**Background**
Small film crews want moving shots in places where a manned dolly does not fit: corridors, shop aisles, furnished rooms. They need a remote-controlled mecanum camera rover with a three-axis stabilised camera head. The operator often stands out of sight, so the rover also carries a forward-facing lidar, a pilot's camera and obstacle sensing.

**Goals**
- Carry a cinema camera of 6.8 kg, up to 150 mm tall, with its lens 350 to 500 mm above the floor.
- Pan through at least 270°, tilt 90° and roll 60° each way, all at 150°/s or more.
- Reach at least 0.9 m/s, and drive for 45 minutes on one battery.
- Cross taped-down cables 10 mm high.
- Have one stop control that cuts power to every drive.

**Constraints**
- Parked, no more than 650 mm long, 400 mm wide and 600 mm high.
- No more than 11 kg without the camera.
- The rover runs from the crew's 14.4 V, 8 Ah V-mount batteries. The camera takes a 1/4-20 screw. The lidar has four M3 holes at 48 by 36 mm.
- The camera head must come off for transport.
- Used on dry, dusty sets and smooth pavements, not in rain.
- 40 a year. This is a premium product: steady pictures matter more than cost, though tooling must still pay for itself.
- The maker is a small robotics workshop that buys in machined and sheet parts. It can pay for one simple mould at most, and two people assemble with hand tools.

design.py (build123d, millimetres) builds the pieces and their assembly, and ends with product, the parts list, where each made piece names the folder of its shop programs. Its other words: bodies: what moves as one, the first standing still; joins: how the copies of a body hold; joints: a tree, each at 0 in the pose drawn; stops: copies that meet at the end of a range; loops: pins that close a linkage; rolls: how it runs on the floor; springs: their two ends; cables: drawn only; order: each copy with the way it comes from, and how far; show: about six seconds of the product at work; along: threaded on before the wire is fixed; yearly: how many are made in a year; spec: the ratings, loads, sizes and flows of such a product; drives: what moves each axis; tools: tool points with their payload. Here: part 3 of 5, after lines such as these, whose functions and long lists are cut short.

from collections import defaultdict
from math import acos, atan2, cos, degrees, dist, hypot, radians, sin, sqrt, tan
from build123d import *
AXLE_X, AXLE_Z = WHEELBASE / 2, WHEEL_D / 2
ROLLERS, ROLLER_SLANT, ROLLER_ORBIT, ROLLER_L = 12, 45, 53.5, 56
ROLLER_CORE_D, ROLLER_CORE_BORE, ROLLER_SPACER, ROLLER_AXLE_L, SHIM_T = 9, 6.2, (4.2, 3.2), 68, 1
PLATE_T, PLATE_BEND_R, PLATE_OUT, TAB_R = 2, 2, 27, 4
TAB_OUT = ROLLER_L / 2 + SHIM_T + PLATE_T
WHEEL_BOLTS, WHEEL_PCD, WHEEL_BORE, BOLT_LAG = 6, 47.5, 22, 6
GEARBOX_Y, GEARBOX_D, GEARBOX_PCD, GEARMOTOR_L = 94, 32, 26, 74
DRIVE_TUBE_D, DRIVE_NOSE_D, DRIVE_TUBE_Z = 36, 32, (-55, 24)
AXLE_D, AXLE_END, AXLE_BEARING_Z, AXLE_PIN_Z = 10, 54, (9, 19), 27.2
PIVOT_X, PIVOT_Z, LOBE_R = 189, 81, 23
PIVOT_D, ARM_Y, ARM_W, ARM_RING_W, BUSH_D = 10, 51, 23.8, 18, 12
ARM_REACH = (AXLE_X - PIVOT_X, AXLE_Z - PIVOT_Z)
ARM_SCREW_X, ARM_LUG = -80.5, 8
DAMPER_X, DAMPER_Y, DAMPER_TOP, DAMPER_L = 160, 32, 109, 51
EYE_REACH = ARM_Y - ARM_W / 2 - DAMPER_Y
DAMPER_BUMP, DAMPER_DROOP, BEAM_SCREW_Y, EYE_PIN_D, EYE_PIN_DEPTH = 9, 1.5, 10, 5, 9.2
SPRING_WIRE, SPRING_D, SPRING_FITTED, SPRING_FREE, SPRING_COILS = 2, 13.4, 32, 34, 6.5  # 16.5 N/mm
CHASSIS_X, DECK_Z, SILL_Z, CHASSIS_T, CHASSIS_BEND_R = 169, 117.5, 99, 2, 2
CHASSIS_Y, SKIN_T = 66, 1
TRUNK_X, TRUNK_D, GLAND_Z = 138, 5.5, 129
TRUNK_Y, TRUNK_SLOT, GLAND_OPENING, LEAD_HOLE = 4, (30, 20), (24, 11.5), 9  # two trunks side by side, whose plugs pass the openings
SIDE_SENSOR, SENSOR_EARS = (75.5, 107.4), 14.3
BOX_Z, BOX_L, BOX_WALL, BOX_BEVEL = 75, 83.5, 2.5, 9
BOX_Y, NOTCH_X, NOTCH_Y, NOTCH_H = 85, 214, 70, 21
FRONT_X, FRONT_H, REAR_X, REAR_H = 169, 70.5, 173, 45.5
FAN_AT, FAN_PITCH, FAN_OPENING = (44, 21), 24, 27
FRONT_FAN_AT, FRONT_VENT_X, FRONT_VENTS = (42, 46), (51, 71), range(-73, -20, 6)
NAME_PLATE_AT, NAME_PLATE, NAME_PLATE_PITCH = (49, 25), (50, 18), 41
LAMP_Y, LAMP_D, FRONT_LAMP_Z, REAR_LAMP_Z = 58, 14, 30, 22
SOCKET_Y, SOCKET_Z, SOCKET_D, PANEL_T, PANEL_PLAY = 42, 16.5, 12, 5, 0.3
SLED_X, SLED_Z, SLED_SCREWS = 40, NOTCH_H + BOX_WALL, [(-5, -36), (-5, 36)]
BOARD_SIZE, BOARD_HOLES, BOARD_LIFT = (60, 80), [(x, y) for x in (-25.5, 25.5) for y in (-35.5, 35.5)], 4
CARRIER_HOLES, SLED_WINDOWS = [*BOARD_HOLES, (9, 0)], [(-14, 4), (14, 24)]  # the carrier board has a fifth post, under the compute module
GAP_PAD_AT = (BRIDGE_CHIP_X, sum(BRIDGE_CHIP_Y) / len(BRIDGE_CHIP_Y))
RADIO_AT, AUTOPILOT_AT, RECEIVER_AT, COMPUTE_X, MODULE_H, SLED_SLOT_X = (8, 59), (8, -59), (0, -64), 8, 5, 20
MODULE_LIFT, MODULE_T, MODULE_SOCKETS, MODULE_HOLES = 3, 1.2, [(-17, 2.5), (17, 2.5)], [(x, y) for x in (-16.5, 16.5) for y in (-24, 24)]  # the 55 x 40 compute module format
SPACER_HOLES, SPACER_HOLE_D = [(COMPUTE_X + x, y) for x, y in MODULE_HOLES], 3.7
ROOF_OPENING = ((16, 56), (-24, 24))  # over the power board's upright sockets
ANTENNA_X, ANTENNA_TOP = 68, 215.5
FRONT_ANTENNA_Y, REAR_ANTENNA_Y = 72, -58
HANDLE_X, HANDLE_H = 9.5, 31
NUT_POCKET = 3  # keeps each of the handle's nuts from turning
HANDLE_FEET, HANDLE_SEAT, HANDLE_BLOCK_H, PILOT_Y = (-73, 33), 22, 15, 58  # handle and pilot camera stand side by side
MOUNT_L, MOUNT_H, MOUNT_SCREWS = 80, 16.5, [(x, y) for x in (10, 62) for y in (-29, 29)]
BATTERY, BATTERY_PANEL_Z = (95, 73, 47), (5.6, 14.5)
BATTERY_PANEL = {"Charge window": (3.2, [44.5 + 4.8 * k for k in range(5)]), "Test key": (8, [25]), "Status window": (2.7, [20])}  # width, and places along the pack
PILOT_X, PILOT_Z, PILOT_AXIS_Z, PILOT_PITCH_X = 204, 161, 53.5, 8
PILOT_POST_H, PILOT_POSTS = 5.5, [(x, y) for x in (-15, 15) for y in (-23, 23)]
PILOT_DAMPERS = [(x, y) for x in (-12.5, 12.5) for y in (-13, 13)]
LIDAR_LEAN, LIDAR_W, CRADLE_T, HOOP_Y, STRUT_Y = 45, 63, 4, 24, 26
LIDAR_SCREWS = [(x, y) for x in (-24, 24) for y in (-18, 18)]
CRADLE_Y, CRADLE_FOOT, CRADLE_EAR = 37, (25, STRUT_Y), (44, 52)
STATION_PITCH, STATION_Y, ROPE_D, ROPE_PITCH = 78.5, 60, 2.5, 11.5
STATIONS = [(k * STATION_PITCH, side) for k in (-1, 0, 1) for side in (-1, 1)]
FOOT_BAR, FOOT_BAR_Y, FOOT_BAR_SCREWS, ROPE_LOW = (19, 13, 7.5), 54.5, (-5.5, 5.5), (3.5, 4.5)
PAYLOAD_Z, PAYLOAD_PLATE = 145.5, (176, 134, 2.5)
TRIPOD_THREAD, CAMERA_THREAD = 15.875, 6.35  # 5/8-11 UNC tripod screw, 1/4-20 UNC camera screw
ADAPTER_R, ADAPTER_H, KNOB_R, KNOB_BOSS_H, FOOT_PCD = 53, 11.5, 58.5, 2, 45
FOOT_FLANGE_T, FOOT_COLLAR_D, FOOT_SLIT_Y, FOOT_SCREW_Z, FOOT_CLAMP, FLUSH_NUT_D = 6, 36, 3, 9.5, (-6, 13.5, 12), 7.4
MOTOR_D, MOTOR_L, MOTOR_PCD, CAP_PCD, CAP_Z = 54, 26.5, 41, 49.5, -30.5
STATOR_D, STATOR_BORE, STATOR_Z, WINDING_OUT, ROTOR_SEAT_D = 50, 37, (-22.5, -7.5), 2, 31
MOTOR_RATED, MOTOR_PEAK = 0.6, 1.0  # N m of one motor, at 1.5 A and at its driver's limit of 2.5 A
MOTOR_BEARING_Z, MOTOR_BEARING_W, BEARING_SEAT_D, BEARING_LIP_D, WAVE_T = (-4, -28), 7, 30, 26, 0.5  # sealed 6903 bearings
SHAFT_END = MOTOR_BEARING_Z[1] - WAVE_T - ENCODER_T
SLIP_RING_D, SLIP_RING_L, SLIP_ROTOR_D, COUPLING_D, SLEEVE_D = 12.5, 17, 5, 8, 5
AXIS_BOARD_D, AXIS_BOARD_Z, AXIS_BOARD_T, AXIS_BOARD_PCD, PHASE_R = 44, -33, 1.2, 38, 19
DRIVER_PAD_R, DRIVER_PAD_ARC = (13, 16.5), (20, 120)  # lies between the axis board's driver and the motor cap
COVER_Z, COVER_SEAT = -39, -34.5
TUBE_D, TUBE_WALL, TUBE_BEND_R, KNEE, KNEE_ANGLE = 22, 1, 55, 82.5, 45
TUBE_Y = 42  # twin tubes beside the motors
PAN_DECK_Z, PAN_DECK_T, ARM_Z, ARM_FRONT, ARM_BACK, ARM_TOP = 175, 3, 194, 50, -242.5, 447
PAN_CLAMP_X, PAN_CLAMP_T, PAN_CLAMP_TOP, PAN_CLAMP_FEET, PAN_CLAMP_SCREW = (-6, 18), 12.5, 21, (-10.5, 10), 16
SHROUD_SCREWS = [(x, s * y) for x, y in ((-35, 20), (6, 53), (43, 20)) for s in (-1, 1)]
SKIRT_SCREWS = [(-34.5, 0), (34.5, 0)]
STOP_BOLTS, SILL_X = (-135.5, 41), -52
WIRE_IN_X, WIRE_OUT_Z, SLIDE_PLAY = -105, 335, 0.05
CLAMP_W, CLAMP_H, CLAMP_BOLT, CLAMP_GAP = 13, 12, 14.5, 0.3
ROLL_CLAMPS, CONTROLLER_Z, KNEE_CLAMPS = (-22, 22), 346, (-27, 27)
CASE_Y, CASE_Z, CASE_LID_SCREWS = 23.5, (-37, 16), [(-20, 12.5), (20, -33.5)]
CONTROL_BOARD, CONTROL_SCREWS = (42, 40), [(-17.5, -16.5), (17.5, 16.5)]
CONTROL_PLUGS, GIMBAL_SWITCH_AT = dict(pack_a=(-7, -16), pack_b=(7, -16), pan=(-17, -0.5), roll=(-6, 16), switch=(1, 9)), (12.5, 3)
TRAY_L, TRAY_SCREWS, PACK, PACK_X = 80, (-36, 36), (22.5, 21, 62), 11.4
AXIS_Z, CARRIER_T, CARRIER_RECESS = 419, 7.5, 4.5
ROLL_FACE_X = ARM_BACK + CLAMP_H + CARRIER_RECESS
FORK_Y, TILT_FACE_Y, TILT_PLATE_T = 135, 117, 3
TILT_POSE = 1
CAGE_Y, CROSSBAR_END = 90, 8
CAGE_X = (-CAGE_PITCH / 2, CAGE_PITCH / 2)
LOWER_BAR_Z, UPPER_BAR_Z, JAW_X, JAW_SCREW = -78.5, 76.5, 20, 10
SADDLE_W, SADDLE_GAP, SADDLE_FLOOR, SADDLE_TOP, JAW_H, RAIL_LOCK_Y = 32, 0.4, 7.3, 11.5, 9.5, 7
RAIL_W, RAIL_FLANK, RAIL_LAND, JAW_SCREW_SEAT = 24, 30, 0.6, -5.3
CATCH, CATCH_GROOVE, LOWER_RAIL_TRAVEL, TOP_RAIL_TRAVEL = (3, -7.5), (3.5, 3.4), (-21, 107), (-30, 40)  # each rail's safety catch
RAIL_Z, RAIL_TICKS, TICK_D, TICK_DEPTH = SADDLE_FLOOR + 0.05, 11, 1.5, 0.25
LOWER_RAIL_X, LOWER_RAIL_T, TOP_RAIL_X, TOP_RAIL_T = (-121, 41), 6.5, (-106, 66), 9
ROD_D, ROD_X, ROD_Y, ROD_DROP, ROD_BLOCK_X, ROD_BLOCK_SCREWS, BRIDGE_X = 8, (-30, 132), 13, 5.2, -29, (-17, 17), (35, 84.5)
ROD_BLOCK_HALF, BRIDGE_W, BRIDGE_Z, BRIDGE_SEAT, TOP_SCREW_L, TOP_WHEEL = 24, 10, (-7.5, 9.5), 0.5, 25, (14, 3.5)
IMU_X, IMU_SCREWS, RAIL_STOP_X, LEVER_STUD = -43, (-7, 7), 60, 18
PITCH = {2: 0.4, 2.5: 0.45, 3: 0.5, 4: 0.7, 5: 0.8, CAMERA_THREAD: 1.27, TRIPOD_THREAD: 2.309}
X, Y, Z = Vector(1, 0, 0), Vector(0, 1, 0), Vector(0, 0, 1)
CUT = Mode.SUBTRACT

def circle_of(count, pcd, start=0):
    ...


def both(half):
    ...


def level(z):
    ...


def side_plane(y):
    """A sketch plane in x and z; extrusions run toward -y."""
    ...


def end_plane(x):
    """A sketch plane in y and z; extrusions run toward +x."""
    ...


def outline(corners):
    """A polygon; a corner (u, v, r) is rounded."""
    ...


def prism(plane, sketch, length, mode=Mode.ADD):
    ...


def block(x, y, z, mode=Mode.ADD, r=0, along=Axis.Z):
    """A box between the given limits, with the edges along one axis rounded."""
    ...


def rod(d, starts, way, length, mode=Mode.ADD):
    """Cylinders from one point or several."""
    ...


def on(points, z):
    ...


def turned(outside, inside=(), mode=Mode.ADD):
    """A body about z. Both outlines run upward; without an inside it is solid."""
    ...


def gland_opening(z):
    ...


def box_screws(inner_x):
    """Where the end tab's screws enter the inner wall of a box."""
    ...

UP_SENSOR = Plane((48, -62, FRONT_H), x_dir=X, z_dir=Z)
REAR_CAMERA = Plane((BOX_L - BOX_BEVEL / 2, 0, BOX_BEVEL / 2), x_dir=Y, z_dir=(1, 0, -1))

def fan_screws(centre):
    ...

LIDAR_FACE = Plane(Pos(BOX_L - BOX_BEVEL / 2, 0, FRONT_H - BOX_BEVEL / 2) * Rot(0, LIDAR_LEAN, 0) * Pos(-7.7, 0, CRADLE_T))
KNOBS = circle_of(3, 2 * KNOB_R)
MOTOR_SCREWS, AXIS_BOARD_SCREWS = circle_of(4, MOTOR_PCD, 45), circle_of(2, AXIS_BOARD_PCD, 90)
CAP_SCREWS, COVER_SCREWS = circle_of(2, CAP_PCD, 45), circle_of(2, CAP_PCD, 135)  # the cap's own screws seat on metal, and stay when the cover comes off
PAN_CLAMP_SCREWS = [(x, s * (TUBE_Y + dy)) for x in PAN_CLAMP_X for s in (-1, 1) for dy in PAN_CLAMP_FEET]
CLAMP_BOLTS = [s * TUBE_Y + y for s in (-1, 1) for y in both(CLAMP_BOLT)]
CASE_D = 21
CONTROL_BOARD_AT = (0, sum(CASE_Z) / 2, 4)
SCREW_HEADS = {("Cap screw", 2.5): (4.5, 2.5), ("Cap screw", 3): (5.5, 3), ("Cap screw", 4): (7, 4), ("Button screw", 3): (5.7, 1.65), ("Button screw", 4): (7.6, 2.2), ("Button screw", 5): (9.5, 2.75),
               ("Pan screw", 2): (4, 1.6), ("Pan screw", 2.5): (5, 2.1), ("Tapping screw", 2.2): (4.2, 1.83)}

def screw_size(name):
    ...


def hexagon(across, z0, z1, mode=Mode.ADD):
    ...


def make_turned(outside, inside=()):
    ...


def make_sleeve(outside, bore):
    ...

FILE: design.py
def make_driver_pad():
    """A strip of gap filler, laid in an arc round the encoder ring."""
    with BuildPart() as pad:
        with BuildSketch(Plane.XZ.rotated((0, 0, DRIVER_PAD_ARC[0]))):
            add(outline([(DRIVER_PAD_R[0], AXIS_BOARD_Z), (DRIVER_PAD_R[1], AXIS_BOARD_Z), (DRIVER_PAD_R[1], CAP_Z), (DRIVER_PAD_R[0], CAP_Z)]))
        revolve(axis=Axis.Z, revolution_arc=DRIVER_PAD_ARC[1] - DRIVER_PAD_ARC[0])
    return pad.part


def make_compute_module():
    """With the two 100-way sockets that it sits in."""
    with BuildPart() as module:
        block(both(20), both(27.5), (MODULE_LIFT, MODULE_LIFT + MODULE_T), r=3)
        for x, y in MODULE_SOCKETS:
            block((x - 1.7, x + 1.7), (y - 11.3, y + 11.3), (0, MODULE_LIFT))
        block(both(8), both(8), (MODULE_LIFT + MODULE_T, MODULE_H))
        rod(2.7, on(MODULE_HOLES, MODULE_LIFT), Z, MODULE_T, CUT)
    return module.part


def make_heat_sink():
    with BuildPart() as sink:
        block(both(17), both(20), (0, 1.5))
        with Locations((0, 0, 5)):
            with GridLocations(4.6, 0, 8, 1):
                Box(1.2, 40, 7)
    return sink.part


def make_distance_sensor():
    with BuildPart() as sensor:
        block(both(17.6), both(3.3), (0, 1.5), r=3.2)
        block(both(11.2), both(6.2), (0, 4.5), r=0.8)
        block((-6, 0), both(1.8), (4, 4.5), CUT)
        rod(3.2, [(x, 0, 0) for x in both(SENSOR_EARS)], Z, 1.5, CUT)
    return sensor.part


def make_panel_socket(mouth):
    with BuildPart() as socket:
        turned([(SOCKET_D, -12), (SOCKET_D, 0), (SOCKET_D + 2, 0), (SOCKET_D + 2, 0.8)])
        block(both(mouth[0] / 2), both(mouth[1] / 2), (-7, 0.8), CUT, r=1)
    return socket.part


def make_push_button():
    return make_turned([(SOCKET_D, -12), (SOCKET_D, 0), (SOCKET_D + 2, 0), (SOCKET_D + 2, 0.8), (9.5, 0.8), (9.5, 0.3), (8.5, 0.3), (8.5, 1)])


def make_reversing_camera():
    with BuildPart() as camera:
        block(both(7), both(5.5), (0, 2.5), r=1)
        rod(9, (0, 0, 0), -Z, 7)
        rod(6, (0, 0, 2.5), -Z, 0.6, CUT)
    return camera.part


def make_fan():
    with BuildPart() as fan:
        block(both(15), both(15), (-7, 0), r=2.5)
        rod(28, (0, 0, 0), -Z, 7, CUT)
        rod(17, (0, 0, -0.3), -Z, 6.7)
        block(both(14.5), both(1), (-7, -6.2))
        with Locations((0, 0, -3.2)):
            with PolarLocations(10.6, 7):
                Box(5, 6, 0.8, rotation=(40, 0, 0))
        rod(1.8, [(x, y, 0) for x in both(FAN_PITCH / 2) for y in both(FAN_PITCH / 2)], -Z, 7, CUT)
    return fan.part


def make_antenna_jack():
    with BuildPart() as jack:
        turned([(3.5, -8), (3.5, -BOX_WALL), (6.35, -BOX_WALL), (6.35, 6)])
        hexagon(8, -BOX_WALL - 2, -BOX_WALL)
    return jack.part


def make_antenna(foot_z):
    length = ANTENNA_TOP - foot_z
    return make_turned([(8, 2), (8, 7.5), (5, 9), (5, length, 0.5)], [(6.35, 2), (6.35, 6), (0, 6), (0, length)])


def make_grommet(length, width):
    with BuildPart() as grommet:
        for grow, z in ((3, (-1, 0)), (0, (0, SKIN_T)), (3, (SKIN_T, SKIN_T + 1))):
            block(both((length + grow) / 2), both((width + grow) / 2), z, r=(width + grow) / 2 - 0.01)
        block(both(length / 2 - 1.5), both(width / 2 - 1.5), (-1, SKIN_T + 1), CUT, r=width / 2 - 1.51)
    return grommet.part


def make_strain_relief():
    """Split, so that it closes round two trunks that have their plugs on."""
    width, height = GLAND_OPENING
    with BuildPart() as relief:
        block(both(width / 2 + 2), both(7), (0, 7.5), r=4)
        chamfer(relief.faces().sort_by(Axis.Z)[-1].edges(), 0.6)
        block(both(width / 2), both(height / 2), (-BOX_WALL, 0), r=3)
        block(both(width / 2 + 0.8), both(height / 2), (-BOX_WALL - 1, -BOX_WALL), r=3)
        rod(TRUNK_D - 0.1, [(x, 0, 7.5) for x in both(TRUNK_Y)], -Z, 12, CUT)
    return relief.part


def make_plug(bore, d, stem_l, crown):
    """A ribbed, domed plug for a tube or hole."""
    stem, rib = bore - 0.4, bore + 0.4
    ribs = [(across, -share * stem_l) for share in (0.7, 0.35) for across in (rib, stem)]
    return make_turned([(stem, -stem_l), *ribs, (stem, 0), (d, 0), (d, 0.6), (d - 7, crown - 0.4), (5, crown)], [(bore - 3, -stem_l), (bore - 3, 0), (0, 0), (0, crown)])


def make_cup_plug():
    stem = TUBE_D - 2 * TUBE_WALL - 0.4
    return make_turned([(stem, -8), (stem + 0.8, -4), (stem, -4), (stem, 0), (TUBE_D, 0), (TUBE_D, 0.6)], [(0, -8), (0, -7), (stem - 5, -7), (stem - 1.6, 0.6)])


def make_slip_ring_body():
    outside, hollow = SLIP_RING_D - 0.05, SLIP_ROTOR_D + 0.1
    return make_turned([(outside, 0), (outside, SLIP_RING_L)], [(hollow, 0), (hollow, 11.6), (0, 11.6), (0, SLIP_RING_L)])


def make_bush(hole_d, bore, thickness, lip):
    """A round grommet in a sheet that lies on z = 0."""
    outside = hole_d + 2 * lip
    return make_sleeve([(outside, -lip), (outside, 0), (hole_d, 0), (hole_d, thickness), (outside, thickness), (outside, thickness + lip)], bore)


def v_wedge(play):
    """The dovetail of a V-lock, in y and z below the battery's back."""
    return outline([(-9 - play, 0), (-11 - play, -3 - play), (11 + play, -3 - play), (9 + play, 0)])


def make_battery_mount():
    with BuildPart() as mount:
        block((0, MOUNT_L), both(36), (0, MOUNT_H), r=2)
        block((16, 72), both(37), (0, 10.5))
        block((BOX_WALL, 24), ROOF_OPENING[1], (0, MOUNT_H - 2), CUT, r=3)
        block((18, 50), ROOF_OPENING[1], (0, 11), CUT, r=3)
        prism(Plane((30, 0, MOUNT_H), x_dir=Y, z_dir=X), v_wedge(0.05), MOUNT_L, CUT)
        block((51.7, MOUNT_L), both(6.3), (6.7, 11.3), CUT)
        block((51.7, 56.2), both(6.3), (7, MOUNT_H), CUT)
        gland_opening(GLAND_Z - BOX_Z - REAR_H)
        rod(3.3, on(MOUNT_SCREWS, 0), Z, MOUNT_H, CUT)
        rod(6.2, on(MOUNT_SCREWS, 4), Z, MOUNT_H, CUT)
    return mount.part


def make_battery_release():
    with BuildPart() as button:
        block((MOUNT_L, MOUNT_L + 9.5), both(7), (4.3, 13.6), r=1, along=Axis.X)
        block((52.05, MOUNT_L), both(6), (7, 11))
        prism(side_plane(6), outline([(52.05, 11), (52.05, MOUNT_H - 2.2), (53.5, MOUNT_H - 2.2), (55.9, MOUNT_H - 3.2), (55.9, 11)]), 12)
    return button.part


def make_battery():
    """Origin on its back, over the mount's. The charge lamps and the test button lie on +y."""
    length, width, height = BATTERY
    with BuildPart() as pack:
        block((-0.5, length - 0.5), both(width / 2), (0, height))
        fillet(pack.edges(), 4)
        prism(end_plane(30), v_wedge(0), 22)
        for across, places in BATTERY_PANEL.values():
            for x in places:
                block((x, x + across), (width / 2 - 1.5, width), BATTERY_PANEL_Z, CUT)
        for x in (10.5, 84.5):
            block((x - 0.8, x + 0.8), both(25), (height, height + 0.8))
        for x in (68, 73, 78):
            for s in (-1, 1):
                block((x, x + 0.8), (s * (width / 2 - 0.4), s * width), (4, height - 4), CUT)
    return pack.part


def make_battery_inset(piece):
    """A lamp's window or the key in the battery's side."""
    with BuildPart() as inset:
        block((0, BATTERY_PANEL[piece][0]), (BATTERY[1] / 2 - 1.5, BATTERY[1] / 2), BATTERY_PANEL_Z)
    return inset.part


LIDAR_SOCKET = Vector(-24.5, 0, 14.5)


def make_lidar():
    half = LIDAR_W / 2
    with BuildPart() as lidar:
        block(both(half), both(half), (0, 3.5), r=3)
        block(both(24.5), both(24.5), (3.5, 27), r=5)
        turned([(49, 27), (49, 37.5, 0.6)])
        for k in range(4):
            for across in range(-24, 25, 6):
                if k != 3 or abs(across) > 6:
                    fin = Plane(Rot(0, 0, 90 * k) * Pos(across + 1.1, 0, 0) * Plane.YZ.location)
                    prism(fin.offset(-2.2), outline([(-20, 3), (-half + 0.5, 3), (-half + 2.5, 26 + 3 * (abs(across) < 15)), (-20, 30)]), 2.2)
        rod(12, LIDAR_SOCKET, -X, 7)  # M12 socket
        rod(3, on(LIDAR_SCREWS, 0), Z, 5.5, CUT)
    return lidar.part


def make_lidar_dome():
    with BuildPart() as dome:
        with Locations((0, 0, 37.5)):
            Sphere(20.7, arc_size1=0, align=(Align.CENTER, Align.CENTER, Align.MIN))
    return dome.part


def make_lidar_plug():
    with BuildPart() as plug:
        turned([(14.5, 2), (14.5, 9), (10, 9), (10, 18.5, 2)], [(12, 2), (12, 7), (0, 7), (0, 18.5)])
        rod(6, (0, 0, 15), Y, 9)
    return plug.part


def make_pilot_base():
    with BuildPart() as base:
        block(both(17.5), both(19), (0, 15.5), r=4)
        chamfer(base.faces().sort_by(Axis.Z)[-1].edges(), 1)
        turned([(25.5, 15.5), (25.5, 21, 0.5), (6, 21), (6, 27)])
        rod(5, on(PILOT_DAMPERS, 0), Z, 1.2, CUT)
        rod(7, on(PILOT_DAMPERS, 1.2), Z, 2.2, CUT)
    return base.part


def make_pilot_yaw_arm():
    with BuildPart() as arm:
        rod(21, (0, 0, 22.5), Z, 7.8)
        prism(side_plane(6), outline([(0, 22.5), (0, 30.3), (-17.5, 30.3), (-22, 41), (-22, 47), (-28.5, 47), (-28.5, 41), (-18.5, 22.5)]), 12)
        rod(19.5, (-29, 0, PILOT_AXIS_Z), X, 7.5)
        rod(5, (-22, 0, PILOT_AXIS_Z), X, 7)
        rod(6.1, (0, 0, 22.5), Z, 4.55, CUT)
    return arm.part


def make_pilot_roll_arm():
    z = PILOT_AXIS_Z
    with BuildPart() as arm:
        rod(19, (-21, 0, z), X, 7.8)
        prism(level(z - 7), outline([(-19, 0), (-19, -21.5, 7), (PILOT_PITCH_X, -21.5), (PILOT_PITCH_X, -16), (-13.5, -16, 2), (-13.5, 0)]), 14)
        with Locations(Plane((PILOT_PITCH_X, -15.5, z), z_dir=-Y)):
            add(make_turned([(5, -6), (5, 0), (20, 0), (20, 6.5, 0.8), (15.5, 6.5), (14, 8)]))
        rod(5.1, (-21, 0, z), X, 6.05, CUT)
    return arm.part


def make_pilot_head():
    z = PILOT_AXIS_Z
    with BuildPart() as head:
        block((PILOT_PITCH_X - 14.8, PILOT_PITCH_X + 14.5), both(15), (z - 13.7, z + 13.7))
        fillet(head.edges(), 2)
        rod(17, (PILOT_PITCH_X + 14.5, 0, z), -X, 2, CUT)
        rod(5.1, (PILOT_PITCH_X, -15, z), Y, 5.55, CUT)
    return head.part


def make_damper_ball():
    """Origin on top of the damper plate."""
    top = PILOT_Z - BOX_Z - FRONT_H - PILOT_POST_H - 1
    return make_turned([(7.5, -2.2), (7.5, -1), (5, -1), (5, 0), (6, 0), (4, 1), (7.4, 3), (7.4, top - 3), (4, top - 1), (8, top - 0.8), (8, top), (5, top), (5, top + 1.2), (6.6, top + 1.2), (4, top + 3)])


# ---------------------------------------------------------------- places and order of assembly

# Every screw in a metal thread that has no locking patch gets medium thread locker, which the joins leave out
PLACES, BODIES, JOINS, ORDER = defaultdict(list), defaultdict(list, chassis=[]), [], []
JOINTS, DRIVES, LOOPS, SPRINGS, STOPS, WHEELS = [], [], [], [], [], []


def at(point, z=Z, x=None):
    return Plane(point, z_dir=z, x_dir=x).location


def spot(frame, point=(0, 0, 0)):
    return [round(v, 3) for v in (frame * Pos(point)).position]


def heading(frame, way):
    return [round(v, 5) for v in (frame * Pos(way)).position - frame.position]


def join(how, one, others):
    JOINS.extend([one, other, how] for other in (others if isinstance(others, list) else [others]))


def hinge(name, on_body, moves, frame, axis=Z, **more):
    JOINTS.append(dict(name=name, type="hinge", on=on_body, moves=moves, at=spot(frame), axis=heading(frame, axis), **more))


def hand_slide(name, on_body, moves, frame, travel, lock, stops, **more):
    """A slide along x that is set by hand. stops: the two copies that meet at each end."""
    JOINTS.append(dict(name=name, type="slide", on=on_body, moves=moves, at=spot(frame), axis=heading(frame, X), range=list(travel), holds_by=lock, **more))
    STOPS.extend(dict(joint=name, at=end, between=pair) for end, pair in zip(travel, stops))


def depth(body):
    """How many joints lie between the chassis and a body."""
    return next((1 + depth(joint["on"]) for joint in JOINTS if joint["moves"] == body), 0)


class Stage:
    """Pieces that are put together aside, in order, in the coordinates of one frame."""

    def __init__(self, name, body, frame=Location()):
        self.name, self.body, self.frame, self.steps = name, body, frame, []

    def copy(self, piece, place, body):
        PLACES[piece].append(self.frame * place)
        name = f"{piece}-{len(PLACES[piece])}"
        BODIES[body or self.body].append(name)
        return name

    def step(self, names, way, travel, **more):
        self.steps.append({"put": names, **(more or ({"from": heading(self.frame, way), "travel": travel} if self.steps else {}))})

    def put(self, piece, places=Location(), way=Z, travel=30, body=None, **more):
        """One copy, or a list of copies that come in together from the same way."""
        names = [self.copy(piece, place, body) for place in (places if isinstance(places, list) else [places])]
        self.step(names, way, travel, **more)
        return names if isinstance(places, list) else names[0]

    def unit(self, parts, way=Z, travel=30):
        """The parts (piece, place, body) of one bought unit."""
        names = [self.copy(*part) for part in parts]
        self.step(names, way, travel)
        return names

    def bearing(self, piece, place, outer_body, inner_body, way, travel=30):
        return self.unit([(piece + " outer ring", place, outer_body), (piece + " inner ring", place, inner_body)], way, travel)

    def screws(self, piece, points, way=Z, body=None, travel=None):
        """Screws whose heads face the given way."""
        return self.put(piece, [at(p, way) for p in points], way, travel or screw_size(piece)[2] + 2, body)

    def take(self, stage, way, travel):
        ORDER.append({"group": stage.name, "steps": stage.steps})
        self.step(["@" + stage.name], way, travel)


def roller(wheel, number, hand):
    """A roller on two bearings, between a pair of tabs."""
    name, end = f"{wheel.name} roller {number + 1}", ROLLER_L / 2
    place = Rot(0, 0, 360 * number / ROLLERS) * Pos(ROLLER_ORBIT, 0, 0) * Rot(hand * ROLLER_SLANT, 0, 0)
    barrel = Stage(name, name, wheel.frame * place)
    core = barrel.put("Roller core")
    tread = barrel.put("Roller tread", travel=ROLLER_L + 2)
    join("overmould", tread, core)
    join("press", core, barrel.bearing("Roller bearing", Pos(0, 0, -end), name, wheel.body, -Z, 5)[0])
    barrel.put("Roller spacer", Pos(0, 0, 3 - end), Z, ROLLER_L, wheel.body)
    join("glue", core, barrel.bearing("Roller bearing", Pos(0, 0, end - 3), name, wheel.body, Z, 5)[0])  # retaining compound, which sets after the nuts are tight
    outward, along = Vector(heading(place, X)), Vector(heading(place, Z))
    wheel.take(barrel, outward, 20)
    wheel.put("Roller shim", [place * Pos(0, 0, z) for z in (end, -end - SHIM_T)], outward, 12)
    wheel.put("Roller axle", place, along, ROLLER_AXLE_L)
    wheel.put("Dome nut M3", place * Pos(0, 0, TAB_OUT), along, 6)
    wheel.put("Dome nut M3", place * Rot(180, 0, 0) * Pos(0, 0, TAB_OUT), -along, 6)
    hinge(name, wheel.body, name, barrel.frame)
    return tread


def mecanum_wheel(name, frame, hand):
    wheel = Stage(name, name, frame)
    wheel.put("Wheel hub")
    for s in (1, -1):
        wheel.put("Wheel plate right" if hand > 0 else "Wheel plate left", Rot(90 - 90 * s, 0, 0) * Pos(0, 0, PLATE_OUT), s * Z, 15)
        wheel.screws("Hex bolt M5x8", on(circle_of(WHEEL_BOLTS, WHEEL_PCD, -s * BOLT_LAG), s * PLATE_OUT), s * Z)
    WHEELS.append([name, *(roller(wheel, k, hand) for k in range(ROLLERS))])
    return wheel


def wheel_drive(corner, frame):
    """Stub axle and bearings in their tube. The gearmotor slides in last, and comes out by its four screws."""
    arm, wheel, turn = corner + " arm", corner + " wheel", Rot(0, 0, BOLT_LAG)
    drive, spindle = Stage(corner + " drive", arm, frame), Stage(corner + " spindle", wheel, frame)
    tube, axle = drive.put("Drive tube"), spindle.put("Stub axle", turn)
    for z in AXLE_BEARING_Z:
        outer, inner = spindle.bearing("Wheel bearing", Pos(0, 0, z), arm, wheel, Z, 48)
        join("press", tube, outer)
        join("press", axle, inner)
        if z == AXLE_BEARING_Z[0]:
            spindle.put("Inner distance ring", Pos(0, 0, z + 5), Z, 44)
            spindle.put("Outer distance ring", Pos(0, 0, z + 5), Z, 44, arm)
    drive.take(spindle, Z, 25)
    drive.put("Bearing retainer", Pos(0, 0, DRIVE_TUBE_Z[1]), Z, 32)
    gearmotor = drive.unit([("Gearmotor", Location(), arm), ("Gearmotor shaft", turn, wheel)], -Z, 72)
    drive.screws("Cap screw M3x30", on(circle_of(4, GEARBOX_PCD, 45), DRIVE_TUBE_Z[1] + 1))
    join("press", axle, drive.put("Drive pin", turn * at((-8, 0, AXLE_PIN_Z), X), Vector(heading(turn, X)), 28, wheel))
    hinge(wheel, arm, wheel, Pos(frame.position), Y)
    DRIVES.append(dict(joint=wheel, by=gearmotor, rated=0.8, peak=1.9, speed=920, brake=False))  # 1.4 A rated, 3.2 A limit; 153 rpm is 1 m/s
    return drive, tube


def arm_angle(damper_length):
    """The swing arm's angle from its drawn place, at a length of the damper."""
    lower, upper = (hypot(DAMPER_X - PIVOT_X, z - PIVOT_Z) for z in (DAMPER_TOP - DAMPER_L, DAMPER_TOP))
    opening = lambda length: degrees(acos((lower ** 2 + upper ** 2 - length ** 2) / (2 * lower * upper)))
    return round(opening(DAMPER_L) - opening(damper_length), 1)


def damper_angle(damper_length):
    """A front damper's lean, at a length of it."""
    eye = Vector(DAMPER_X - PIVOT_X, 0, DAMPER_TOP - DAMPER_L - PIVOT_Z).rotate(Axis.Y, arm_angle(damper_length))
    return degrees(atan2(DAMPER_X - PIVOT_X - eye.X, DAMPER_TOP - PIVOT_Z - eye.Z))


def damper(corner, frame, end):
    """A coil-over damper; its own two ends stop the arm."""
    body, piston_rod, seats = corner + " damper", corner + " damper rod", (-12, -12 - SPRING_FITTED)
    unit = Stage(body, body, frame)
    case, piston, _ = unit.unit([("Damper body", Location(), body), ("Damper rod", Location(), piston_rod), ("Damper collar", Pos(0, 0, seats[0]), body)])
    spring = unit.put("Suspension spring", Pos(0, 0, seats[1]), -Z, 45, "chassis")
    unit.put("Damper foot", Location(), -Z, 8, piston_rod)
    hinge(body, "chassis", body, frame, end * Y, range=[round(damper_angle(DAMPER_L + stroke), 1) for stroke in (DAMPER_DROOP + 0.2, -DAMPER_BUMP - 0.2)])
    JOINTS.append(dict(name=piston_rod, type="slide", on=body, moves=piston_rod, at=spot(frame, (0, 0, -DAMPER_L)), axis=[0, 0, 1], range=[-DAMPER_DROOP, DAMPER_BUMP]))
    LOOPS.append(dict(between=[piston_rod, corner + " arm"], at=spot(frame, (0, 0, -DAMPER_L)), axis=[0, 1, 0]))
    SPRINGS.append({"copy": spring, "from": [body, spot(frame, (0, 0, seats[0]))], "to": [piston_rod, spot(frame, (0, 0, seats[1]))]})
    STOPS.extend(dict(joint=corner + " suspension", at=arm_angle(DAMPER_L + stroke), between=[piston, case]) for stroke in (DAMPER_DROOP, -DAMPER_BUMP))
    return unit


def corner_name(end, side):
    return f"{'front' if end > 0 else 'rear'} {'left' if side > 0 else 'right'}"


def drive_frame(end, side):
    return at((end * AXLE_X, side * GEARBOX_Y, AXLE_Z), side * Y, X)


def axle_module(end):
    """Two swing arms on their pivot shaft, with drives and dampers."""
    module = Stage(f"{'front' if end > 0 else 'rear'} axle", "chassis")
    module.put("Pivot shaft", at((end * PIVOT_X, 0, PIVOT_Z), Y))
    for side in (-1, 1):
        corner = corner_name(end, side)
        arm = Stage(corner + " arm", corner + " arm")
        pivot = at((end * PIVOT_X, side * ARM_Y, PIVOT_Z), -end * Y, end * X)
        link = arm.put("Swing arm", pivot)
        for s in (-1, 1):
            join("press", link, arm.put("Pivot bush", at((end * PIVOT_X, side * ARM_Y + s * ARM_W / 2, PIVOT_Z), s * Y), s * Y, 12))
        drive, tube = wheel_drive(corner, drive_frame(end, side))
        arm.take(drive, side * Y, 48)
        join("clamp", link, tube)
        arm.screws("Cap screw M4x16", [spot(pivot, (ARM_SCREW_X, ARM_REACH[1] - ARM_LUG, 0))], -Z)
        eye = Vector(end * DAMPER_X, side * (DAMPER_Y + EYE_REACH), DAMPER_TOP - DAMPER_L)
        arm.put("Eye spacer", at(eye, -side * Y), -side * Y, 25)
        arm.take(damper(corner, Pos(end * DAMPER_X, side * DAMPER_Y, DAMPER_TOP), end), -side * Y, 25)
        arm.put("Shoulder screw", at(eye - side * 10 * Y, -side * Y), -side * Y, 20)
        module.take(arm, side * Y, 45)
        hinge(corner + " suspension", "chassis", arm.body, pivot, -Z, range=[arm_angle(DAMPER_L + DAMPER_DROOP), arm_angle(DAMPER_L - DAMPER_BUMP)])
    module.put("Eye spacer", [at((end * DAMPER_X, side * (DAMPER_Y - EYE_REACH), DAMPER_TOP), side * Y) for side in (-1, 1)], Z, 15)
    module.put("Damper beam", Pos(end * DAMPER_X, 0, DAMPER_TOP), Z, 15)
    for side in (-1, 1):
        module.put("Shoulder screw", at((end * DAMPER_X, side * (DAMPER_Y - EYE_REACH + 10), DAMPER_TOP), side * Y), side * Y, 20)
    return module


def distance_sensor(stage, face, screw):
    stage.put("Distance sensor", face.location, face.z_dir, 10)
    stage.screws(screw, [face.from_local_coords((x, 0, 1.5)) for x in both(SENSOR_EARS)], face.z_dir)


def board_sled(box, board, posts):
    sled = Stage(box.name + " sled", "chassis", box.frame * Pos(SLED_X, 0, SLED_Z))
    plate = sled.put("Board sled")
    join("press", plate, sled.put("Standoff M3x4", [Pos(*p, 0) for p in posts], -Z, 8))
    join("press", plate, sled.put("Clinch nut M3", [Pos(*p, SKIN_T) for p in SLED_SCREWS], Z, 5))
    if board == "Power board":
        join("glue", plate, sled.put("Thermal pad", Pos(*GAP_PAD_AT, SKIN_T), Z, 5))  # by its own tack
    card = sled.put(board, Pos(0, 0, BOARD_LIFT), Z, 10)
    sled.screws("Button screw M3x5", on(posts, BOARD_LIFT + 1.6))
    return sled, plate, card


def inserts(stage, piece, places, way):
    join("press", piece, stage.put("Insert M3x4", places, way, 8))  # knurled, and melted in with an iron


def fit_out(box, shell, sled, inner_x, height, lamp_z, antenna_y, sockets):
    """What both boxes carry: inserts, lamps, distance sensor, sockets, antenna jack and the sled."""
    inserts(box, shell, [at(p, -X) for p in box_screws(inner_x)], -X)
    distance_sensor(box, Plane((BOX_L - 4.5, 0, lamp_z), x_dir=Y, z_dir=X), "Tapping screw 2.2x6.5")
    for socket, side in zip(sockets, (-1, 1)):
        for piece, nut, y, z in ((socket, "Panel nut M12", SOCKET_Y, SOCKET_Z), ("Lamp", "Panel nut M14", LAMP_Y, lamp_z)):
            box.put(piece, at((BOX_L, side * y, z), X, Y), X, 15)
            box.put(nut, at((BOX_L - PANEL_T, side * y, z), -X), path=[heading(box.frame, (-14, 0, 0)), heading(box.frame, (0, side * 60, 0))])
    box.put("Antenna jack", Pos(ANTENNA_X, antenna_y, height), path=[heading(box.frame, (0, 0, -20)), heading(box.frame, (0, antenna_y, 0))])
    box.put("Jack nut", Pos(ANTENNA_X, antenna_y, height), Z, 8)
    box.take(sled, Y, 165)
    box.screws("Button screw M3x6", [(SLED_X + x, y, NOTCH_H) for x, y in SLED_SCREWS], -Z)


FRONT_FRAME, REAR_FRAME = Pos(FRONT_X, 0, BOX_Z), Pos(-REAR_X, 0, BOX_Z) * Rot(0, 0, 180)
PILOT_FRAME = Pos(PILOT_X, PILOT_Y, PILOT_Z)

def front_box():
    box = Stage("front box", "chassis", FRONT_FRAME)
    shell = box.put("Front box")
    inserts(box, shell, [Pos(CRADLE_FOOT[0], y, FRONT_H) for y in both(CRADLE_FOOT[1])], Z)
    inserts(box, shell, [at((BOX_L, y, CRADLE_EAR[1]), X) for y in both(CRADLE_EAR[0])], X)
    distance_sensor(box, UP_SENSOR.offset(-4.5), "Tapping screw 2.2x6.5")
    box.put("Carrying handle", Pos(HANDLE_X, sum(HANDLE_FEET) / 2, FRONT_H), Z, 10)
    box.screws("Cap screw M4x40", [(HANDLE_X, y, FRONT_H + HANDLE_SEAT) for y in HANDLE_FEET], travel=52)
    for y, side in zip(HANDLE_FEET, (-1, 1)):
        box.put("Lock nut M4", at((HANDLE_X, y, FRONT_H - HANDLE_BLOCK_H + NUT_POCKET), -Z, X), path=[[0, 0, -8], [25, 0, 0], [0, side * 60, 0]])
    sled, plate, card = board_sled(box, "Carrier board", CARRIER_HOLES)
    join("solder", card, sled.put("Module spacer", [Pos(*p, BOARD_LIFT + 1.6) for p in SPACER_HOLES], Z, 5))
    module = sled.put("Compute module", Pos(COMPUTE_X, 0, BOARD_LIFT + 1.6), Z, 10)
    sled.screws("Pan screw M2.5x5", on(SPACER_HOLES, BOARD_LIFT + 1.6 + MODULE_LIFT + MODULE_T))
    join("glue", module, sled.put("Heat sink", Pos(COMPUTE_X, 0, BOARD_LIFT + 1.6 + MODULE_H), Z, 10))  # on thermal tape
    join("glue", plate, sled.put("Autopilot", Pos(*AUTOPILOT_AT, SKIN_T), Z, 15))  # on foam tape, against vibration
    join("glue", plate, sled.put("Video link", Pos(*RADIO_AT, SKIN_T), Z, 15))  # on thermal tape
    fit_out(box, shell, sled, FRONT_X, FRONT_H, FRONT_LAMP_Z, FRONT_ANTENNA_Y, ("USB socket", "Ethernet socket"))
    box.put("Front antenna", Pos(ANTENNA_X, FRONT_ANTENNA_Y, FRONT_H), Z, 8)

    floor = BOX_Z + FRONT_H + PILOT_POST_H - PILOT_Z
    pilot = Stage("pilot camera", "chassis", PILOT_FRAME)
    sheet = pilot.put("Damper plate", Pos(0, 0, floor))
    join("press", sheet, pilot.put("Lead grommet", Pos(0, 0, floor), Z, 5))
    balls = pilot.put("Damper ball", [Pos(*p, floor + 1) for p in PILOT_DAMPERS], Z, 6)
    parts = pilot.unit([(piece, Location(), body) for piece, body in (("Pilot base", "chassis"), ("Pilot yaw arm", "pilot yaw"), ("Pilot roll arm", "pilot roll"), ("Pilot head", "pilot pitch"))], Z, 6)
    join("press", sheet, balls)
    join("press", parts[0], balls)
    box.take(pilot, Z, 60)
    box.screws("Tapping screw 2.2x6.5", [(PILOT_X - FRONT_X + x, PILOT_Y + y, FRONT_H + PILOT_POST_H + 1) for x, y in PILOT_POSTS])
    hinge("pilot yaw", "chassis", "pilot yaw", PILOT_FRAME * Pos(0, 0, 24), Z, range=[-135, 135])
    hinge("pilot roll", "pilot yaw", "pilot roll", PILOT_FRAME * Pos(-18, 0, PILOT_AXIS_Z), X, range=[-30, 30])
    hinge("pilot pitch", "pilot roll", "pilot pitch", PILOT_FRAME * Pos(PILOT_PITCH_X, -12, PILOT_AXIS_Z), Y, range=[-90, 25])
    DRIVES.extend(dict(joint=name, by=parts[k:k + 2], rated=0.02, peak=0.05, speed=90, brake=False) for k, name in enumerate(("pilot yaw", "pilot roll", "pilot pitch")))

    lidar = Stage("lidar", "chassis", FRONT_FRAME)
    lidar.put("Lidar cradle")
    lidar.unit([("Lidar", LIDAR_FACE.location, None), ("Lidar dome", LIDAR_FACE.location, None)], Y, 80)
    lidar.screws("Countersunk screw M3x8", [LIDAR_FACE.from_local_coords(p) for p in on(LIDAR_SCREWS, -CRADLE_T)], -LIDAR_FACE.z_dir)
    lidar.put("Lidar plug", LIDAR_FACE.location * at(LIDAR_SOCKET, -X, Z), -LIDAR_FACE.x_dir, 12)
    box.take(lidar, LIDAR_FACE.z_dir, 30)
    box.screws("Button screw M3x6", [(CRADLE_FOOT[0], y, FRONT_H + 2) for y in both(CRADLE_FOOT[1])])
    box.screws("Button screw M3x6", [(BOX_L + 2, y, CRADLE_EAR[1]) for y in both(CRADLE_EAR[0])], X)
    return box


def rear_box():
    box = Stage("rear box", "chassis", REAR_FRAME)
    shell = box.put("Rear box")
    inserts(box, shell, [Pos(*p, REAR_H) for p in MOUNT_SCREWS], Z)
    join("glue", shell, box.put("Reversing camera", REAR_CAMERA.location, REAR_CAMERA.z_dir, 10))
    sled, plate, _ = board_sled(box, "Power board", BOARD_HOLES)
    join("glue", plate, sled.put("Radio receiver", Pos(*RECEIVER_AT, SKIN_T), Z, 10))  # on foam tape
    fit_out(box, shell, sled, REAR_X, REAR_H, REAR_LAMP_Z, REAR_ANTENNA_Y, ("Power button", "Stop button"))
    box.put("Rear antenna", Pos(ANTENNA_X, REAR_ANTENNA_Y, REAR_H), Z, 8)
    return box


def trunk_entries(robot):
    """The trunks are plugged in with the boxes in place: at the front from the open side, at the rear through the roof, which the battery mount then closes."""
    front, rear = within(robot, FRONT_FRAME), within(robot, REAR_FRAME)
    mount, _ = rear.unit([("Battery mount", Pos(0, 0, REAR_H), None), ("Battery release", Pos(0, 0, REAR_H), None)], Z, 10)
    rear.screws("Cap screw M3x8", on(MOUNT_SCREWS, REAR_H + 4), travel=MOUNT_H + 6)
    for box, wall in ((front, "Front box-1"), (rear, mount)):
        join("press", wall, box.put("Strain relief", at((0, 0, GLAND_Z - BOX_Z), -X, Y), -X, 8))


def box_cover(robot, frame, piece, screws, side):
    """Closes one side of a box. The fans and the name plate ride on their covers."""
    cover = Stage(f"{piece} {side}".lower(), "chassis", frame * side_plane(BOX_Y if side > 0 else SKIN_T - BOX_Y).location)
    outer, out = (0, -Z) if side > 0 else (SKIN_T, Z)
    cover.put(piece)
    if centre := {"Rear cover": FAN_AT, "Fan cover": FRONT_FAN_AT}.get(piece):
        cover.put("Fan", at((*centre, SKIN_T - outer), out), -out, 10)
        cover.screws("Tapping screw 2.2x6.5", on(fan_screws(centre), outer), out)
    if piece == "Front cover":
        cover.put("Name plate", at((*NAME_PLATE_AT, outer), out, X), out, 5)
        cover.screws("Tapping screw 2.2x4.5", [Vector(NAME_PLATE_AT[0] + x, NAME_PLATE_AT[1], outer) + out for x in both(NAME_PLATE_PITCH / 2)], out)
    way = Vector(heading(frame, side * Y))
    robot.take(cover, way, 15)
    robot.screws("Tapping screw 2.2x6.5", [spot(cover.frame, p) for p in on(screws, outer)], way)


def isolator(robot):
    for x, side in STATIONS:
        station = Stage(f"rope station {x:g} {side}", "chassis", Pos(x, 0, DECK_Z) * Rot(0, 0, 90 - 90 * side))
        foot = station.put("Rope foot bar", Pos(0, FOOT_BAR_Y, 0))
        rope = station.put("Wire rope", in_place="threaded")
        head = station.put("Rope head bar", Pos(0, STATION_Y, PAYLOAD_Z - PAYLOAD_PLATE[2] - DECK_Z), -Y, 16)
        join("crimp", rope, [foot, head])
        robot.take(station, Z, 10)
        robot.screws("Button screw M3x8", [(x + dx, side * (FOOT_BAR_Y - 2.5), DECK_Z - CHASSIS_T) for dx in FOOT_BAR_SCREWS], -Z)


def payload_platform():
    """Three knobs clamp the adapter to the plate, so that the gimbal comes off by hand."""
    adapter = Stage("adapter", "chassis", Pos(0, 0, PAYLOAD_Z))
    adapter.put("Adapter base")
    adapter.put("Pan foot", Pos(0, 0, ADAPTER_H), Z, 8)
    adapter.screws("Cap screw M4x12", on(circle_of(3, FOOT_PCD, 60), 5), -Z, travel=20)
    adapter.screws("Cap screw M4x16", [ADAPTER_H * Z + FOOT_CLAMP], -X, travel=35)  # tightened through the skirt, once the gimbal stands in the foot
    platform = Stage("payload platform", "chassis", adapter.frame)
    plate = platform.put("Payload plate", Pos(0, 0, -PAYLOAD_PLATE[2]))
    join("press", plate, platform.put("Flush nut M5", [Pos(*p, -PAYLOAD_PLATE[2]) for p in KNOBS], -Z, 5))
    platform.take(adapter, Z, 10)
    platform.put("Star knob", [Pos(*p, ADAPTER_H + KNOB_BOSS_H) for p in KNOBS], Z, 20)
    return platform


PAN_FRAME, ROLL_FRAME = at((0, 0, PAN_DECK_Z + PAN_DECK_T), -Z, X), at((ROLL_FACE_X, 0, AXIS_Z), X, Z)
TILT_FRAMES = {side: at((0, side * TILT_FACE_Y, AXIS_Z), -side * Y, X) for side in (-1, 1)}
CAGE_FRAME = Pos(0, 0, AXIS_Z) * Rot(0, -TILT_POSE, 0)
KNEE_FRAME = at((ARM_BACK + KNEE / 2, 0, ARM_Z + KNEE / 2), (1, 0, 1), Y) * Pos(0, 0, -CLAMP_H)
CONTROLLER_FRAME = at((ARM_BACK - CLAMP_H, 0, CONTROLLER_Z), X, Y)


def gimbal_motor(name, frame, fixed, turning, flat, second=False):
    """A direct drive, without its cover. flat: the angle at which the shaft's flat stands. The tilt axis has a second motor, which needs no slip ring.
    Each bearing is pressed by the ring that is tight; its other ring slips into place with retaining compound, which sets under the wave washer's preload."""
    motor, turn = Stage(name + " motor", fixed, frame), Rot(0, 0, flat)
    spindle = Stage(name + " spindle", turning, frame)
    housing, shaft = motor.put("Motor housing"), spindle.put("Motor shaft" if turning == "cage" else "Steel motor shaft", turn)
    front_outer, front_inner = motor.bearing("Motor bearing", Pos(0, 0, MOTOR_BEARING_Z[0]), fixed, turning, -Z, 32)
    stator, rotor = motor.put("Stator", Location(), -Z, 24), spindle.put("Magnet ring", turn * Pos(0, 0, STATOR_Z[0]), -Z, 26)
    join("glue", housing, stator)
    join("glue", shaft, rotor)
    DRIVES.append(dict(joint="tilt" if second else name, by=[stator, rotor], rated=MOTOR_RATED, peak=MOTOR_PEAK, speed=180, brake=False))  # the two tilt motors' torques add
    rear_outer, rear_inner = spindle.bearing("Motor bearing", Pos(0, 0, MOTOR_BEARING_Z[1]), fixed, turning, -Z, 14)
    motor.take(spindle, -Z, 50)
    motor.put("Wave washer", Pos(0, 0, MOTOR_BEARING_Z[1] - WAVE_T), -Z, 6)  # 1.2 high when free, drawn pressed flat
    cap = motor.put("Motor cap", Location(), -Z, 12)
    motor.screws("Cap screw M2.5x30", on(CAP_SCREWS, CAP_Z), -Z)
    for how, piece, ring in (("press", housing, front_outer), ("glue", shaft, front_inner), ("press", shaft, rear_inner), ("glue", cap, rear_outer)):
        join(how, piece, ring)
    end, face = Pos(0, 0, SHAFT_END), Pos(0, 0, AXIS_BOARD_Z) * Rot(180, 0, 0)
    join("glue", shaft, motor.put("Encoder ring", end, -Z, 8, turning))
    if not second:
        capsule, stub = motor.unit([("Slip ring body", end, turning), ("Slip ring rotor", end, fixed)], -Z, 22)
        join("glue", shaft, capsule)
    join("glue", cap, motor.put("Thermal pad strip", Location(), -Z, 6))  # by its own tack
    board = motor.put("Axis board", face, -Z, 10)
    motor.screws("Pan screw M2x5", on(AXIS_BOARD_SCREWS, AXIS_BOARD_Z - AXIS_BOARD_T), -Z)
    if not second:
        join("press", motor.put("Slip ring coupling", face, -Z, 6), [board, stub])  # soft, so that it holds the rotor still and lets it float
    return motor


def close_motor(stage, frame, body, cover):
    """A cover goes on once its motor's leads are plugged in."""
    motor = within(stage, frame)
    motor.put(cover, Location(), -Z, 35, body)
    motor.screws("Cap screw M2.5x8", on(COVER_SCREWS, COVER_SEAT), -Z, body, 20)


def tube_clamps(stage, y, tubes, front="Clamp saddle"):
    """A split clamp on each pan tube; the stage's z = 0 is the clamps' back."""
    for side, tube in tubes.items():
        for piece, way in (("Clamp cap", -Z), (front, Z)):
            join("clamp", stage.put(piece, at((side * TUBE_Y, y, CLAMP_H), Y, way), way, 20), tube)


def within(stage, frame):
    """The same stage, seen in another frame."""
    view = Stage(stage.name, stage.body, frame)
    view.steps = stage.steps
    return view


def pan_arm():
    """The tubes slide in the pan clamps for balance: forward by about 28 with a camera of 6.8 kg, and 57 with one of 2 kg."""
    arm, deck_top = Stage("pan arm", "pan head"), PAN_DECK_Z + PAN_DECK_T
    arm.put("Pan deck", Pos(0, 0, PAN_DECK_Z))
    arm.put("Pan shroud", Pos(0, 0, PAN_DECK_Z), Z, 10)
    arm.screws("Button screw M3x5", on(SHROUD_SCREWS, deck_top + 2), travel=35)
    arm.take(gimbal_motor("pan", PAN_FRAME, "pan head", "chassis", 180), Z, 50)
    clamps = {side: arm.put("Pan clamp", [at((x, side * TUBE_Y, ARM_Z), side * X, side * Y) for x in PAN_CLAMP_X], Z, 42) for side in (-1, 1)}
    arm.screws("Countersunk screw M3x8", on([*MOTOR_SCREWS, *PAN_CLAMP_SCREWS], PAN_DECK_Z), -Z)
    arm.put("Pan skirt", Pos(0, 0, PAN_DECK_Z), -Z, 20)
    arm.screws("Button screw M3x5", on(SKIRT_SCREWS, PAN_DECK_Z - 2), -Z, travel=12)
    arm.body = "pan arm"
    tubes = {side: arm.put(piece, Pos(ARM_FRONT, side * TUBE_Y, ARM_Z), -X, 110) for side, piece in ((-1, "Pan tube"), (1, "Wired pan tube"))}
    join("press", tubes[1], arm.put("Wire sleeve", [at((x, TUBE_Y - TUBE_D / 2, z), -Y) for x, z in ((WIRE_IN_X, ARM_Z), (ARM_BACK, WIRE_OUT_Z))], -Y, 6))
    for side, tube in tubes.items():
        y, top, over, under = side * (TUBE_Y + PAN_CLAMP_SCREW), ARM_Z + PAN_CLAMP_TOP, ARM_Z + TUBE_D / 2, ARM_Z - TUBE_D / 2
        arm.screws("Cap screw M4x30", [(PAN_CLAMP_X[1], y, top)], body="pan head")
        arm.put("Pan lever", Pos(PAN_CLAMP_X[0], y, top), Z, 33, "pan head")
        rear, front = ((x, side * TUBE_Y) for x in STOP_BOLTS)  # they end the arm's slide; only snug, so as not to dent the tube
        arm.screws("Cap screw M3x25", [(*rear, over)])
        dome_nut = arm.put("Dome nut M3", at((*rear, under), -Z, Y), -Z, 6)
        arm.put("Nut M3", at((*front, under), -Z, Y), X, 20)
        bolt, = arm.screws("Button screw M3x25", [(*front, over)])
        for end, way in (((ARM_BACK, side * TUBE_Y, ARM_TOP), Z), ((ARM_FRONT, side * TUBE_Y, ARM_Z), X)):
            join("press", tube, arm.put("Tube plug", at(end, way), way, 30))
    travel = (round(PAN_CLAMP_X[1] + PAN_CLAMP_T / 2 + SCREW_HEADS["Button screw", 3][0] / 2 - STOP_BOLTS[1], 2), SILL_X - STOP_BOLTS[0] - 5.5 / 2)
    hand_slide("pan balance", "pan head", "pan arm", Pos(0, TUBE_Y, ARM_Z), travel, [clamps[1][0], tubes[1]], ([bolt, clamps[1][1]], [dome_nut, "Pan shroud-1"]))
    close_motor(arm, PAN_FRAME, "pan head", "Pan cover")

    knee, tray = within(arm, KNEE_FRAME), Stage("battery tray", "pan arm", KNEE_FRAME)
    for y in KNEE_CLAMPS:
        tube_clamps(knee, y, tubes)
    inserts(tray, tray.put("Battery tray"), [Pos(0, y, PACK[0]) for y in TRAY_SCREWS], Z)
    for x in both(PACK_X):
        tray.put("Gimbal battery", Pos(x, 0, 0), Z, 25)
    tray.put("Battery lid", Pos(0, 0, PACK[0]), Z, 5)
    tray.put("Thumb screw", [Pos(0, y, PACK[0] + 1) for y in TRAY_SCREWS], Z, 8)
    knee.take(tray, -Z, 30)
    knee.screws("Button screw M3x20", [(x, y, -1.5 if abs(x) < TUBE_Y else 0) for x in CLAMP_BOLTS for y in KNEE_CLAMPS], -Z)

    post, case = within(arm, CONTROLLER_FRAME), Stage("controller", "pan arm", CONTROLLER_FRAME)
    tube_clamps(post, 0, tubes)
    case.put("Controller case")
    case.put("Gimbal board", Pos(CONTROL_BOARD_AT), Z, 22)
    case.screws("Tapping screw 2.2x6.5", [Vector(CONTROL_BOARD_AT) + (x, y, 1.6) for x, y in CONTROL_SCREWS], travel=24)
    lid = Stage("controller lid", "pan arm", CONTROLLER_FRAME * Pos(0, 0, CASE_D))
    lid.put("Controller lid")
    lid.put("Power button", Pos(*GIMBAL_SWITCH_AT, 1), Z, 15)
    lid.put("Panel nut M12", at((*GIMBAL_SWITCH_AT, 0), -Z), -Z, 14)
    case.take(lid, Z, 15)
    case.screws("Tapping screw 2.2x6.5", on(CASE_LID_SCREWS, CASE_D + 1))
    post.take(case, -Z, 30)
    post.screws("Button screw M3x20", [(x, 0, -1.5) for x in CLAMP_BOLTS], -Z)

    head = within(arm, at((ARM_BACK - CLAMP_H, 0, AXIS_Z), X, Y))
    for y in ROLL_CLAMPS:
        tube_clamps(head, y, tubes, "Clamp cap")
    unit = Stage("roll unit", "pan arm", head.frame * Pos(0, 0, 2 * CLAMP_H))
    unit.put("Roll carrier")
    unit.take(gimbal_motor("gimbal roll", ROLL_FRAME, "pan arm", "roll fork", 0), -Z, 32)
    unit.screws("Countersunk screw M3x8", on(MOTOR_SCREWS, CARRIER_T))
    head.take(unit, Z, 52)
    head.screws("Cap screw M3x30", [(x, y, 0) for x in CLAMP_BOLTS for y in ROLL_CLAMPS], -Z)
    close_motor(arm, ROLL_FRAME, "pan arm", "Roll cover")
    return arm


def rail_stage(name, height, up):
    """Two crossbars with a saddle, its jaw and its rail; up is 1 where the saddle lies on top. A catch screw runs in the rail's groove."""
    bridge = Stage(name + " stage", name + " stage", CAGE_FRAME * Pos(0, 0, height) * Rot(90 - 90 * up, 0, 0))
    seat_piece = bridge.put("Lower saddle" if up > 0 else "Top saddle")
    bars = bridge.put("Crossbar", [at((x, CROSSBAR_END - CAGE_Y, 0), Y) for x in CAGE_X], -Z, 15)
    jaw = bridge.put("Saddle jaw", Location(), -Z, 15)
    for bar in bars:
        join("clamp", bar, [seat_piece, jaw])
    bridge.screws("Cap screw M4x12", [(0, 0, JAW_SCREW_SEAT)], -Z, travel=20)
    corners = []
    for side in (-1, 1):
        corners.append(bridge.put("Cage corner" if up > 0 else "Top cage corner", at((0, side * CAGE_Y, 0), side * Y, -up * side * X), side * Y, 15))
        join("glue", corners[-1], bars)
    slide = name + " slide"
    track = bridge.put("Lower rail" if up > 0 else "Top rail", Pos(0, 0, RAIL_Z), -X, 130, slide)
    catch, = bridge.screws("Cap screw M3x10", [(*CATCH, SADDLE_GAP)], -Z, travel=24)
    if up > 0:
        lock = bridge.put("Saddle lever", at((0, RAIL_LOCK_Y, RAIL_Z - LEVER_STUD), -Z, X), -Z, 20)
        travel, rearward = LOWER_RAIL_TRAVEL, [catch, track]
    else:
        lock, = bridge.screws("Set screw M4x6", [(0, RAIL_LOCK_Y, RAIL_Z - 6)], -Z, travel=20)
        travel, rearward = TOP_RAIL_TRAVEL, [bridge.put("Rail stop screw", at((RAIL_STOP_X, 0, RAIL_Z), -Z), -Z, 8, slide), seat_piece]
    hand_slide(name + " balance", bridge.body, slide, bridge.frame * Pos(0, 0, RAIL_Z), travel, [lock, track], (rearward, [catch, track]))
    return bridge, corners


def accessory_rods():
    """With its screw wound down, the front bridge slides under the rail, and with the rail to 20 behind the tilt axis."""
    rods = Stage("rods", "top slide", CAGE_FRAME * Pos(0, 0, UPPER_BAR_Z - RAIL_Z - TOP_RAIL_T))
    holder = rods.put("Rod block", Pos(ROD_BLOCK_X, 0, 0))
    tubes = rods.put("Accessory rod", [at((ROD_X[0], y, -ROD_DROP), X) for y in both(ROD_Y)], X, 30)
    join("glue", holder, tubes)
    bridges, locks, axis = [], [], rods.frame * Pos(0, 0, -ROD_DROP)
    for x, body in zip(BRIDGE_X, ("rear bridge", "front bridge")):
        bridges.append(rods.put("Rod bridge", Pos(x, 0, -ROD_DROP), X, ROD_X[1] - x + 8, body))
        locks.append([*rods.screws("Set screw M3x6", [(x, -ROD_Y, -ROD_DROP - ROD_D / 2 - 6)], -Z, body), tubes[0]])
    parked = BRIDGE_Z[1] - TOP_WHEEL[1]
    screw = rods.put("Camera top screw", Pos(BRIDGE_X[1], 0, parked - ROD_DROP), Z, 30, "top screw")
    nut = rods.put("Knurled nut", at((BRIDGE_X[1], 0, BRIDGE_Z[0] - ROD_DROP), -Z), -Z, 14, "top screw")
    back, between = ROD_BLOCK_X + ROD_BLOCK_HALF + BRIDGE_W / 2 - BRIDGE_X[0], BRIDGE_X[1] - BRIDGE_X[0] - BRIDGE_W
    wound = round(360 * (parked - BRIDGE_SEAT - 0.05) / PITCH[CAMERA_THREAD])
    hand_slide("rear bridge", rods.body, "rear bridge", axis * Pos(BRIDGE_X[0], 0, 0), (back, between), locks[0], ([bridges[0], holder], bridges))
    hand_slide("front bridge", rods.body, "front bridge", axis * Pos(BRIDGE_X[1], 0, 0), (back - between, ROD_X[1] + BRIDGE_W - BRIDGE_X[1]), locks[1], [bridges],
               comes_out=True, after={"rear bridge": back, "top screw": wound})
    JOINTS.append(dict(name="top screw", type="screw", on="front bridge", moves="top screw", at=spot(axis, (BRIDGE_X[1], 0, 0)), axis=heading(axis, -Z), pitch=PITCH[CAMERA_THREAD], range=[0, wound]))
    STOPS.extend(dict(joint="top screw", at=end, between=[piece, bridges[1]]) for end, piece in ((0, nut), (wound, screw)))
    return rods
